**Kick-off: sponge vacuum suction cup, size 30**

Builders of pick-and-place grippers keep asking us for a cup that holds embossed panels, grained board and grooved mouldings. Their present cups leak on such work. We will sell a sponge vacuum suction cup under our own name, as a wear part. We plan 10,000 packs a year with two equal cups in each, so 20,000 cups.

**What it must do**
- Size 30 in our range: a round contact face 30 mm across.
- Carry 0.5 kg per cup at 0.6 bar below the atmosphere, with a threefold margin: 15 N of pull-off on an airtight plate.
- Seal on relief up to 0.5 mm deep with the payload hanging. The gripper can press each cup down with up to 30 N.
- Settle on work that lies up to 10 degrees out of square.
- Lift the work by at least 4 mm when the vacuum comes on, to peel a sheet off its stack.
- Return to its free shape by itself when vented.

**What it must fit**
- The customer's nipple: stem 8.5 mm in diameter and 4 mm long between hexagon and collar, collar 11.5 mm in diameter and 3 mm thick, hexagon 13 mm, air bore 4 mm, G1/8 thread.
- Neighbouring cups stand at 40 mm pitch and must not touch, even when tilted towards each other.
- Free height at most 28 mm. Mass at most 7 g per cup, since the arms are fast.
- Changed by hand, without tools.

**Where it works**
Indoors, in dusty packing and panel lines, on work up to 60 °C.

**Cost**
Middle of the market. Users buy cups by the bag and compare prices, but a dropped panel costs them more than a cup.

**Who makes it**
We have a bench assembly area, machining, cutting presses, a toolroom, and plastics and rubber presses. Outside firms supply turned parts, springs, sheet goods, adhesives, coatings and packaging.

## Design

**What the cup has to hold**

The payload weighs 0.5 × 9.81 = 4.9 N, and three times that is the 15 N of pull-off. At 60 kPa this needs 15 / 0.06 = 250 mm² of effective area, a circle of 17.8 mm. The face has 707 mm², but the area that counts is the narrowest section of the flexible wall behind the sponge. While the pull stays below vacuum times that area, the wall there is in compression and keeps the lip on the sponge.

The other cases are geometric. Ten degrees across a 30 mm face is 30 × tan 10° = 5.3 mm of height difference. The lift adds 4 mm of stroke.

**Sponge alone cannot tilt far enough**

The simplest cup is a sponge ring on a rigid plate. Sponge stiffens sharply past half its thickness, so 5.3 mm of tilt would need about 11 mm of it, and it would still hardly lift the work. A sprung ball joint behind the plate would do both, but it adds a moving seal in a dusty place.

I choose a rubber bellows with a sponge ring on its lip. The bellows gives tilt, lift and return, and the sponge only has to fill the texture. One full fold and the half fold under the lip make a free height of 24 mm. A second full fold would add nearly 7 mm and break the 28 mm limit.

**A throat wide enough for 15 N**

The waist is 21.6 mm outside with a 1.2 mm wall, so the throat is 19.2 mm. That gives 290 mm² × 0.06 = 17.4 N.

The fold is 31.2 mm across, just wider than the 31 mm lip, which keeps the cup slim at 40 mm pitch. Its two cones lie at 16 and 22 degrees and leave an axial gap of about 4 mm inside at the throat's edge. Outside, 3.7 mm stays open between the upper cone's outer edge and the lip.

I estimate that 3 N brings the cones together after 4.6 mm, and that full vacuum presses the shut fold on to about 6 mm. With the payload hanging, 17.4 − 4.9 = 12.5 N is left to do it.

The two cones and the waist have a 1.2 mm wall. Bending stiffness goes with the cube of the wall, so where a core off centre thickens it by 0.1 mm, it is (1.3 / 1.2)³ = 1.27 times as stiff. The mould must therefore centre its core well.

**How thick and how firm the sponge must be**

The sponge is 5 mm thick. Squeezed by a quarter it gives 1.25 mm, and I expect about half of that, 0.6 mm, to remain under the lip with the payload hanging. That covers 0.5 mm of relief. A 3 mm sheet would keep under 0.4 mm and leak.

The hole is 10 mm, which leaves a sealing face 10 mm wide. It is also wider than the 5 mm air hole in the chamber's floor, so sponge that is drawn straight back onto the floor lies round the air hole, not on it.

The price is an overhang: the inner 4.6 mm of the ring spans the throat with nothing behind it, and vacuum rolls a soft ring inwards. A thin stiff washer behind the whole ring would stop that, but it adds a piece and a second glue joint to a cup that is sold by the bag. I buy firmer sponge instead: 50 to 63 kPa at a quarter squeeze, the firm half of grade 2C2 in ASTM D1056. Over the 393 mm² that is bonded, this takes 20 to 25 N of push, within the gripper's 30 N.

The material is coarse closed-cell neoprene. Open cells would let air through sideways. EPDM sponge takes glue less well.

**A neck that snaps over the nipple**

The neck holds by its own rubber, with no clamp. Its 8 mm bore is stretched by the 8.5 mm stem and seals on it. Behind a ledge 4 mm deep lies a groove of 11.5 × 3 mm for the collar. A 2 mm chamfer opens the mouth to 12 mm, so the collar finds its way in, and the ledge is rounded to 0.5 mm.

The pull shears the ledge at its root, a ring 11.5 mm in diameter and about 3.7 mm high: 15 N / 134 mm² = 0.11 MPa, which is low for this rubber. I estimate 40 N to push a wetted neck on, and 40 to 50 N of hold.

**Silicone, pressed in a five-part tool**

The body is silicone of 50 Shore A. An injected thermoplastic elastomer would cycle faster, but it takes more permanent set when it is folded shut all day on 60 °C work.

At 20,000 a year, compression moulding suits the volume. Injecting liquid silicone needs a dearer tool and dosing plant. The tool asks four things of the shape:
- The waist is trapped between fold and lip, so two split plates form it and draw sideways.
- The neck has 1 degree of draft and leaves its plate endways.
- A parting line lies on the fold's crest as a ridge 0.1 mm high.
- Core and socket pin come out by stretching the rubber: the 19.2 mm throat over the 28.8 mm core is 50 per cent, and the 8 mm bore over the 11.5 mm pin is 44 per cent.

The sponge is split to 5 mm sheet, and a steel-rule die cuts hole and outline in one stroke. Both faces are then cut cells without skin, which the glue can key into.

**Glue on a soft lip**

Ordinary adhesives do not hold on silicone, so the glue is a bought one-part silicone, with a primer for the neoprene. The lip carries a flat land 4 mm wide. The bond is 5 mm wide, so it runs over the land's inner edge and a little way down the flare, and ends there in a hollow fillet.

The layer is 0.5 mm thick to fill the cut cells. The lip stands 0.5 mm proud of the sponge all round and holds the squeezed-out bead. If the whole pull-off hung on the glue, the mean stress would be 15 N / 393 mm² = 0.04 MPa. The inner edge would see more, and I want tug and cycle tests there.

**Putting it together and changing it**

1. Clean and prime the ring's back and let it dry. Wipe land and flare with isopropanol and stand the body neck down in a nest that backs the lip.
2. Lay one unbroken bead of adhesive.
3. Centre the ring on a pin and lower it on the wet bead.
4. Cure for 48 hours, then check for leaks on a plate.

The user wets the bore and pushes the neck on by hand. A worn sponge means a new cup, since the ring cannot be changed alone. Hose, valve and vacuum switch stay with the gripper, and the cup has no cable.

**Check against the brief**

- Contact face 30 mm: met.
- Pull-off 15 N, payload 0.5 kg: 17.4 N by throat area. I expect 16 to 20 N, depending on the sponge's firmness. To be tested.
- Relief of 0.5 mm: about 0.6 mm of squeeze expected. To be tested.
- Push up to 30 N: 20 to 25 N by calculation, if only the bonded band carries it. To be tested.
- Tilt 10 degrees: to be tested. At the throat's edge one side of the fold closes by 9.6 × tan 10° = 1.7 mm, out of about 4 mm.
- Lift 4 mm: about 6 mm expected if the cup only touches the work lightly when the vacuum comes on. To be tested. Missed where relief needs the full push: 20 to 25 N has then already shut the bellows, and the arm must do the lifting.
- Return when vented: to be tested, above all at 60 °C.
- Nipple: met on sizes, since the 13 mm hexagon also covers the 12 mm mouth and the 4 mm air bore opens into a 5 mm hole; hold to be tested.
- Pitch 40 mm: met. The free cup is 31.4 mm over its parting ridge. Tilted 10 degrees about the shoulder, the face reaches 17.5 mm from the axis, under half the pitch.
- Free height 28 mm: met, 24 mm.
- Mass 7 g: met, about 5.5 g. The body is 3.8 cm³ × 1.15 g/cm³ = 4.4 g, and sponge and glue add about 1 g.
- Change by hand: to be tested. I expect 40 N with a wetted bore, but 100 N or more half dry.
- Work at 60 °C: sponge and bond should stand about 80 °C. To be tested.
- Dusty lines: not shown. Sealing and wear of the sponge need a test on dusty panels.
- Price: not costed. Tool, materials and bench time must be added up and set against rival cups before release.

Some weak spots stay open. The pull-off margin is slim and rests on sponge firmness, so each lot of sheet is tried before cutting. Sideways the cup holds about half as much, and on porous work less. I therefore rate it at 7.5 / 3 = 2.5 N per cup for sideways load, weight and swing together, and on porous work at a third of the pull-off measured there. The half is my estimate, so the sideways hold must still be measured, on dusty panels too. With 0.5 kg on level work the rating allows 2.5 / 0.5 = 5 m/s² sideways, so I need the arms' acceleration from you; if it is higher, the cup must be changed to hold more sideways. The sponge leaks a little, so the vacuum should stay on in an emergency stop. For that the gripper needs a valve that keeps the vacuum on when its power is cut, fed with compressed air that the stop does not shut off. White silicone gives static no path to earth, so please tell me whether any work needs one; that would take conductive rubber, glue and sponge. Nipples of other makes may not fit the groove.

The label on each bag has still to be written. It must give both lower ratings and call for that valve.

Release waits for those answers and for one more: may the arm make the 4 mm lift on work with relief? If it may not, the sponge has to seal there under a light push. The bellows can spare 6 − 4 = 2 mm of its stroke, which at 3 N for 4.6 mm is 1.3 N. How a sponge could seal on relief under so little has still to be worked out, and the model has none that does.

design.py (build123d, millimetres) builds the pieces and their assembly, and ends with product, the parts list, where each made piece names the folder of its shop programs. Its other words: bodies: what moves as one, the first standing still; joins: how the copies of a body hold; joints: a tree, each at 0 in the pose drawn; holds_by: the pair that keeps a setting, or hand, or load; order: each copy with the way it comes from, and how far; show: about six seconds of the product at work; stands: false if it is held, hung or bolted down; mounted: what a wall, door or bench holds; flexes: a piece that bends as the hinge; part_of: the larger machine; in_place: wound, tied or threaded where it sits; carries: the load of its use; yearly: how many are made in a year; spec: the ratings, loads, sizes and flows of such a product; turn: leaves its place by turning; drives: what moves each axis; tools: tool points with their payload.

FILE: design.py
"""Sponge vacuum suction cup, size 30: a silicone bellows of 1.5 folds with a foam ring glued on its lip."""

from math import asin, atan2, cos, degrees, hypot, radians, sin, tan

from build123d import *


# Foam ring
FOAM_D = 30
FOAM_HOLE_D = 10
FOAM_T = 5
FOAM_GRADE = "coarse closed-cell neoprene (CR) sponge, ASTM D1056 2C2"  # it takes primer and glue, and wears well
FOAM_KPA = (50, 63)  # to squeeze it by a quarter: the grade's firm half, since the vacuum rolls a soft ring into the throat

# Bellows body, outside: heights from the neck's end, cone angles from a plane across the axis
NECK_D = 18  # at its root
NECK_DRAFT = 1
NECK_EDGE_R = 1
NECK_ROOT_R = 1
SHOULDER_ANGLE = 16
FOLD_D = 31.2
FOLD_Z = 12.3
CREST_R = 1.8
SEAM_H = 0.1  # the mould's parting line stands round the crest as a low ridge
SEAM_R = 0.7
PLEAT_ANGLE = 22
WAIST_D = 21.6
WAIST_TOP_Z = 16.3
WAIST_CORNER_R = 0.3
LIP_D = 31
LIP_EDGE_T = 0.5
BODY_H = 18.5

# Bellows body, inside
WALL = 1.2  # of the fold's two cones and the waist, which flex
LAND_W = 4  # flat ring on the lip that takes the glue
INNER_CORNER_R = 0.5

# Snap-in socket of 8 mm for a G1/8 cup nipple with a stem of 8.5 and a collar of 11.5 x 3; such nipples differ by maker
SOCKET_D = 8
SOCKET_L = 4
SOCKET_LEAD_IN = 2  # the mouth is wider than the collar: wetted, the neck snaps on with about 40 N and holds 40 to 50 N
GROOVE_D = 11.5
GROOVE_L = 3
AIR_HOLE_D = 5

# Glue line
GLUE_T = 0.5  # elastic layer between land and foam, thick enough to fill the cut cells
BEAD_H = 0.3  # squeezed out round the foot of the foam
BOND_W = 5  # on the foam's back and on the lip, each from its rim
MENISCUS_R = 1  # hollow inner edge of the bond, which feathers out on foam and flare

LIP_EDGE_Z = BODY_H - LIP_EDGE_T
MOUTH_D = SOCKET_D + 2 * SOCKET_LEAD_IN
THROAT_TOP = (WAIST_D / 2 - WALL, WAIST_TOP_Z + WALL / 2)
LAND_EDGE = (LIP_D / 2 - LAND_W, BODY_H)
FOAM_Z = BODY_H + GLUE_T
FACE_Z = FOAM_Z + FOAM_T

# Passive travel and rating
STROKE = 6  # under full vacuum; the cones first touch at 4.6 with 3 N, and the shut fold gives the rest
TILT = 15  # each way
SQUEEZE = FOAM_T / 2  # all that the foam gives
SEALING_SQUEEZE = FOAM_T / 4  # under the robot's push of about 25 N; with the payload hanging, half of it stays under the lip
VACUUM_BAR = 0.6  # below the atmosphere; the firm foam then holds 16 to 20 N on an airtight plate
PULL_OFF_N = 15
PAYLOAD_KG = 0.5  # a third of the pull-off force
SIDE_LOAD_N = 2.5  # weight and swing together: a third of the 7.5 N that the cup is estimated to hold sideways


def fold_points(inset):
    """The fold's profile, inset from the skin: its start on the neck, three points of the crest's arc, its end on the waist."""
    centre, r = FOLD_D / 2 - CREST_R, CREST_R - inset
    shoulder, pleat = radians(SHOULDER_ANGLE), radians(PLEAT_ANGLE)
    under = (centre + r * sin(shoulder), FOLD_Z - r * cos(shoulder))
    over = (centre + r * sin(pleat), FOLD_Z + r * cos(pleat))
    neck, waist = NECK_D / 2, WAIST_D / 2 - inset
    start = (neck, under[1] - (under[0] - neck) * tan(shoulder))
    end = (waist, over[1] + (over[0] - waist) * tan(pleat))
    return start, under, (centre + r, FOLD_Z), over, end


SHOULDER_Z = fold_points(0)[0][1]
FLOOR_Z = fold_points(WALL)[0][1]
NECK_END_R = NECK_D / 2 - SHOULDER_Z * tan(radians(NECK_DRAFT))

LEFT_AT = (-52.5, 23.5)
LEFT_HEADING = 213
REST_OUT = (FOLD_D / 2 - CREST_R) - (NECK_END_R - NECK_EDGE_R)
REST_UP = FOLD_Z - NECK_EDGE_R
LEAN = degrees(atan2(REST_OUT, REST_UP) + asin((CREST_R - NECK_EDGE_R) / hypot(REST_OUT, REST_UP)))
NECK_LIFT = (NECK_END_R - NECK_EDGE_R) * cos(radians(LEAN)) + NECK_EDGE_R * (1 - sin(radians(LEAN)))


def corners(sketch, *points):
    """The sketch's vertices at these (radius, height) points."""
    return [sketch.vertices().sort_by_distance(point)[0] for point in points]


def make_bellows_body():
    with BuildPart() as body:
        # Skin: neck, shoulder, crest, pleat, waist and lip
        root, under, crest, over, waist_foot = fold_points(0)
        neck_edge, waist_top = (NECK_END_R, 0), (WAIST_D / 2, WAIST_TOP_Z)
        with BuildSketch(Plane.XZ) as skin:
            with BuildLine():
                Polyline((0, 0), neck_edge, root, under)
                ThreePointArc(under, crest, over)
                Polyline(over, waist_foot, waist_top, (LIP_D / 2, LIP_EDGE_Z), (LIP_D / 2, BODY_H), (0, BODY_H), (0, 0))
            make_face()
            fillet(corners(skin, neck_edge), NECK_EDGE_R)
            fillet(corners(skin, root), NECK_ROOT_R)
            fillet(corners(skin, waist_foot, waist_top), WAIST_CORNER_R)
            with Locations((FOLD_D / 2 + SEAM_H - SEAM_R, FOLD_Z)):
                Circle(SEAM_R)
        revolve(axis=Axis.Z)

        # Chamber: a flat floor over the neck, an even wall round the fold, a throat, a flare out to the land
        floor_edge, under, crest, over, throat_foot = fold_points(WALL)
        with BuildSketch(Plane.XZ) as chamber:
            with BuildLine():
                Polyline((0, FLOOR_Z), floor_edge, under)
                ThreePointArc(under, crest, over)
                Polyline(over, throat_foot, THROAT_TOP, LAND_EDGE, (0, BODY_H), (0, FLOOR_Z))
            make_face()
            fillet(corners(chamber, throat_foot, THROAT_TOP), INNER_CORNER_R)
        revolve(axis=Axis.Z, mode=Mode.SUBTRACT)

        # Socket: entry bore, rounded ledge and groove for the nipple's collar, air hole through the floor, lead-in
        with BuildSketch(Plane.XZ) as socket:
            Rectangle(SOCKET_D / 2, SOCKET_L, align=Align.MIN)
            with Locations((0, SOCKET_L)):
                Rectangle(GROOVE_D / 2, GROOVE_L, align=Align.MIN)
            Rectangle(AIR_HOLE_D / 2, FOLD_Z, align=Align.MIN)
            ledge = (SOCKET_D / 2, SOCKET_L)
            fillet(corners(socket, ledge, (GROOVE_D / 2, SOCKET_L), (GROOVE_D / 2, SOCKET_L + GROOVE_L)), INNER_CORNER_R)
        revolve(axis=Axis.Z, mode=Mode.SUBTRACT)
        neck_end = body.faces().sort_by(Axis.Z)[0]
        chamfer(neck_end.inner_wires()[0].edges(), SOCKET_LEAD_IN)
    return body.part


def make_foam_ring():
    """Split sponge sheet: faces and edges show its cut cells, which are the material's own texture."""
    with BuildPart() as ring:
        with BuildSketch():
            Circle(FOAM_D / 2)
            Circle(FOAM_HOLE_D / 2, mode=Mode.SUBTRACT)
        extrude(amount=FOAM_T)
    return ring.part


def make_glue_line():
    """The adhesive as it cures: a layer on the land, a fillet down the flare, and a bead round the foam's foot."""
    land, foam, lip = LAND_EDGE[0], FOAM_D / 2, LIP_D / 2
    flare_slope = (LAND_EDGE[1] - THROAT_TOP[1]) / (land - THROAT_TOP[0])
    on_foam, on_flare = (foam - BOND_W, GLUE_T), (lip - BOND_W, (LAND_W - BOND_W) * flare_slope)
    bead_top = (foam, GLUE_T + BEAD_H)
    with BuildPart() as glue:
        with BuildSketch(Plane.XZ):
            with BuildLine():
                Polyline(bead_top, (foam, GLUE_T), on_foam)
                RadiusArc(on_foam, on_flare, MENISCUS_R)
                Polyline(on_flare, (land, 0), (lip, 0))
                TangentArc((lip, 0), bead_top, tangent=(0, 1))
            make_face()
        revolve(axis=Axis.Z)
    return glue.part


def on_axis(cup, height):
    """The point on a placed cup's centre line at that height above its neck's end."""
    return list((cup * Pos(0, 0, height)).position)


right = Pos(0, 0, NECK_LIFT) * Rot(LEAN - 90, 0, 0)
left = Pos(*LEFT_AT) * Rot(0, 0, LEFT_HEADING) * right
outward, inward = list(right.z_axis.direction), list(-right.z_axis.direction)

if __name__ == "__main__":
    bellows_body, glue_line, foam_ring = make_bellows_body(), make_glue_line(), make_foam_ring()
    assembly = Compound(children=[
        right * bellows_body,  # Bellows body-1
        right * Pos(0, 0, BODY_H) * glue_line,  # Glue line-1
        right * Pos(0, 0, FOAM_Z) * foam_ring,  # Foam ring-1
        left * bellows_body,  # Bellows body-2
        left * Pos(0, 0, BODY_H) * glue_line,  # Glue line-2
        left * Pos(0, 0, FOAM_Z) * foam_ring,  # Foam ring-2
    ])

product = {
    "name": "Sponge vacuum suction cup, 30 mm, 1.5 folds",
    "yearly": 10000,
    "part_of": "vacuum gripper of a pick-and-place robot",
    "pieces": {
        # 50 Shore A, milky and a little translucent; the finish is plain white
        "Bellows body": {"folder": "bellows_body", "material": "silicone", "finish": "white silicone"},
        "Foam ring": {"folder": "foam_ring", "material": "foam", "finish": "black foam"},
        "Glue line": {"bought": "one-part RTV silicone adhesive, translucent, with its primer for rubber", "material": "silicone", "finish": "#d4d4d8 silicone", "grams": 0.25},
    },
    "bodies": {"neck": ["Bellows body-1"], "lip": ["Glue line-1"], "face": ["Foam ring-1"]},
    "joins": [
        ["Glue line-1", "Bellows body-1", "glue"],
        ["Foam ring-1", "Glue line-1", "glue"],
        ["Glue line-2", "Bellows body-2", "glue"],
        ["Foam ring-2", "Glue line-2", "glue"],
    ],
    # The work and the vacuum move the cup, and its own rubber brings it back.
    "joints": [
        {"name": "bellows", "type": "turn-slide", "on": "neck", "moves": "lip", "at": on_axis(right, SHOULDER_Z - NECK_ROOT_R / 2),
         "axis": inward, "about": list(right.y_axis.direction), "range": {"slide": [0, STROKE], "turn": [-TILT, TILT]},
         "flexes": "Bellows body-1", "holds_by": "load"},
        {"name": "foam squeeze", "type": "slide", "on": "lip", "moves": "face", "at": on_axis(right, FOAM_Z + FOAM_T / 3),
         "axis": inward, "range": [0, SQUEEZE], "flexes": "Foam ring-1", "holds_by": "load"},
    ],
    # No motor, cable or board: ejector, valve and vacuum switch belong to the robot
    "drives": [],
    "tools": [{"on": "Foam ring-1", "at": on_axis(right, FACE_Z), "payload_kg": PAYLOAD_KG}],
    "order": [
        {"put": ["Bellows body-1", "Bellows body-2"]},  # land and flare are wiped free of release agent with isopropanol, and dry
        {"put": ["Glue line-1", "Glue line-2"], "in_place": "poured"},  # a paste, laid as one unbroken bead from a needle
        # Each ring's back is cleaned and primed, and goes on the wet bead, which keys into its cut cells; it cures for 48 hours
        {"put": ["Foam ring-1"], "from": outward, "travel": 2 * FOAM_T},
        {"put": ["Foam ring-2"], "from": list(left.z_axis.direction), "travel": 2 * FOAM_T},
    ],
    "show": [
        {"move": {"bellows.turn": 12}, "seconds": 0.8},  # the face finds a slanted piece of work
        {"move": {"bellows.turn": -12}, "seconds": 1},  # or one slanted the other way
        {"move": {"foam squeeze": SEALING_SQUEEZE}, "seconds": 0.8},  # the foam is pressed into its texture and seals
        {"move": {"bellows.turn": 0, "bellows.slide": 4}, "seconds": 1.2},
        {"move": {"bellows.slide": 4}, "seconds": 1},  # the work is carried
        {"move": {"bellows.slide": 0, "foam squeeze": 0}, "seconds": 1.2},  # vented, the cup springs back
    ],
    "carries": [
        {"on": ["Foam ring-1"], "newtons": PULL_OFF_N, "way": outward},
        {"on": ["Foam ring-1"], "newtons": SIDE_LOAD_N, "way": list(right.y_axis.direction)},
    ],
    "stands": False,
    "mounted": ["Bellows body-1", "Bellows body-2"],
    "spec": {
        "grams": 2 * 5.5,
        "flows": [{"of": "air", "bar": -VACUUM_BAR, "in": on_axis(cup, FACE_Z - 1), "out": on_axis(cup, 1), "bore": 4} for cup in (right, left)],
    },
}
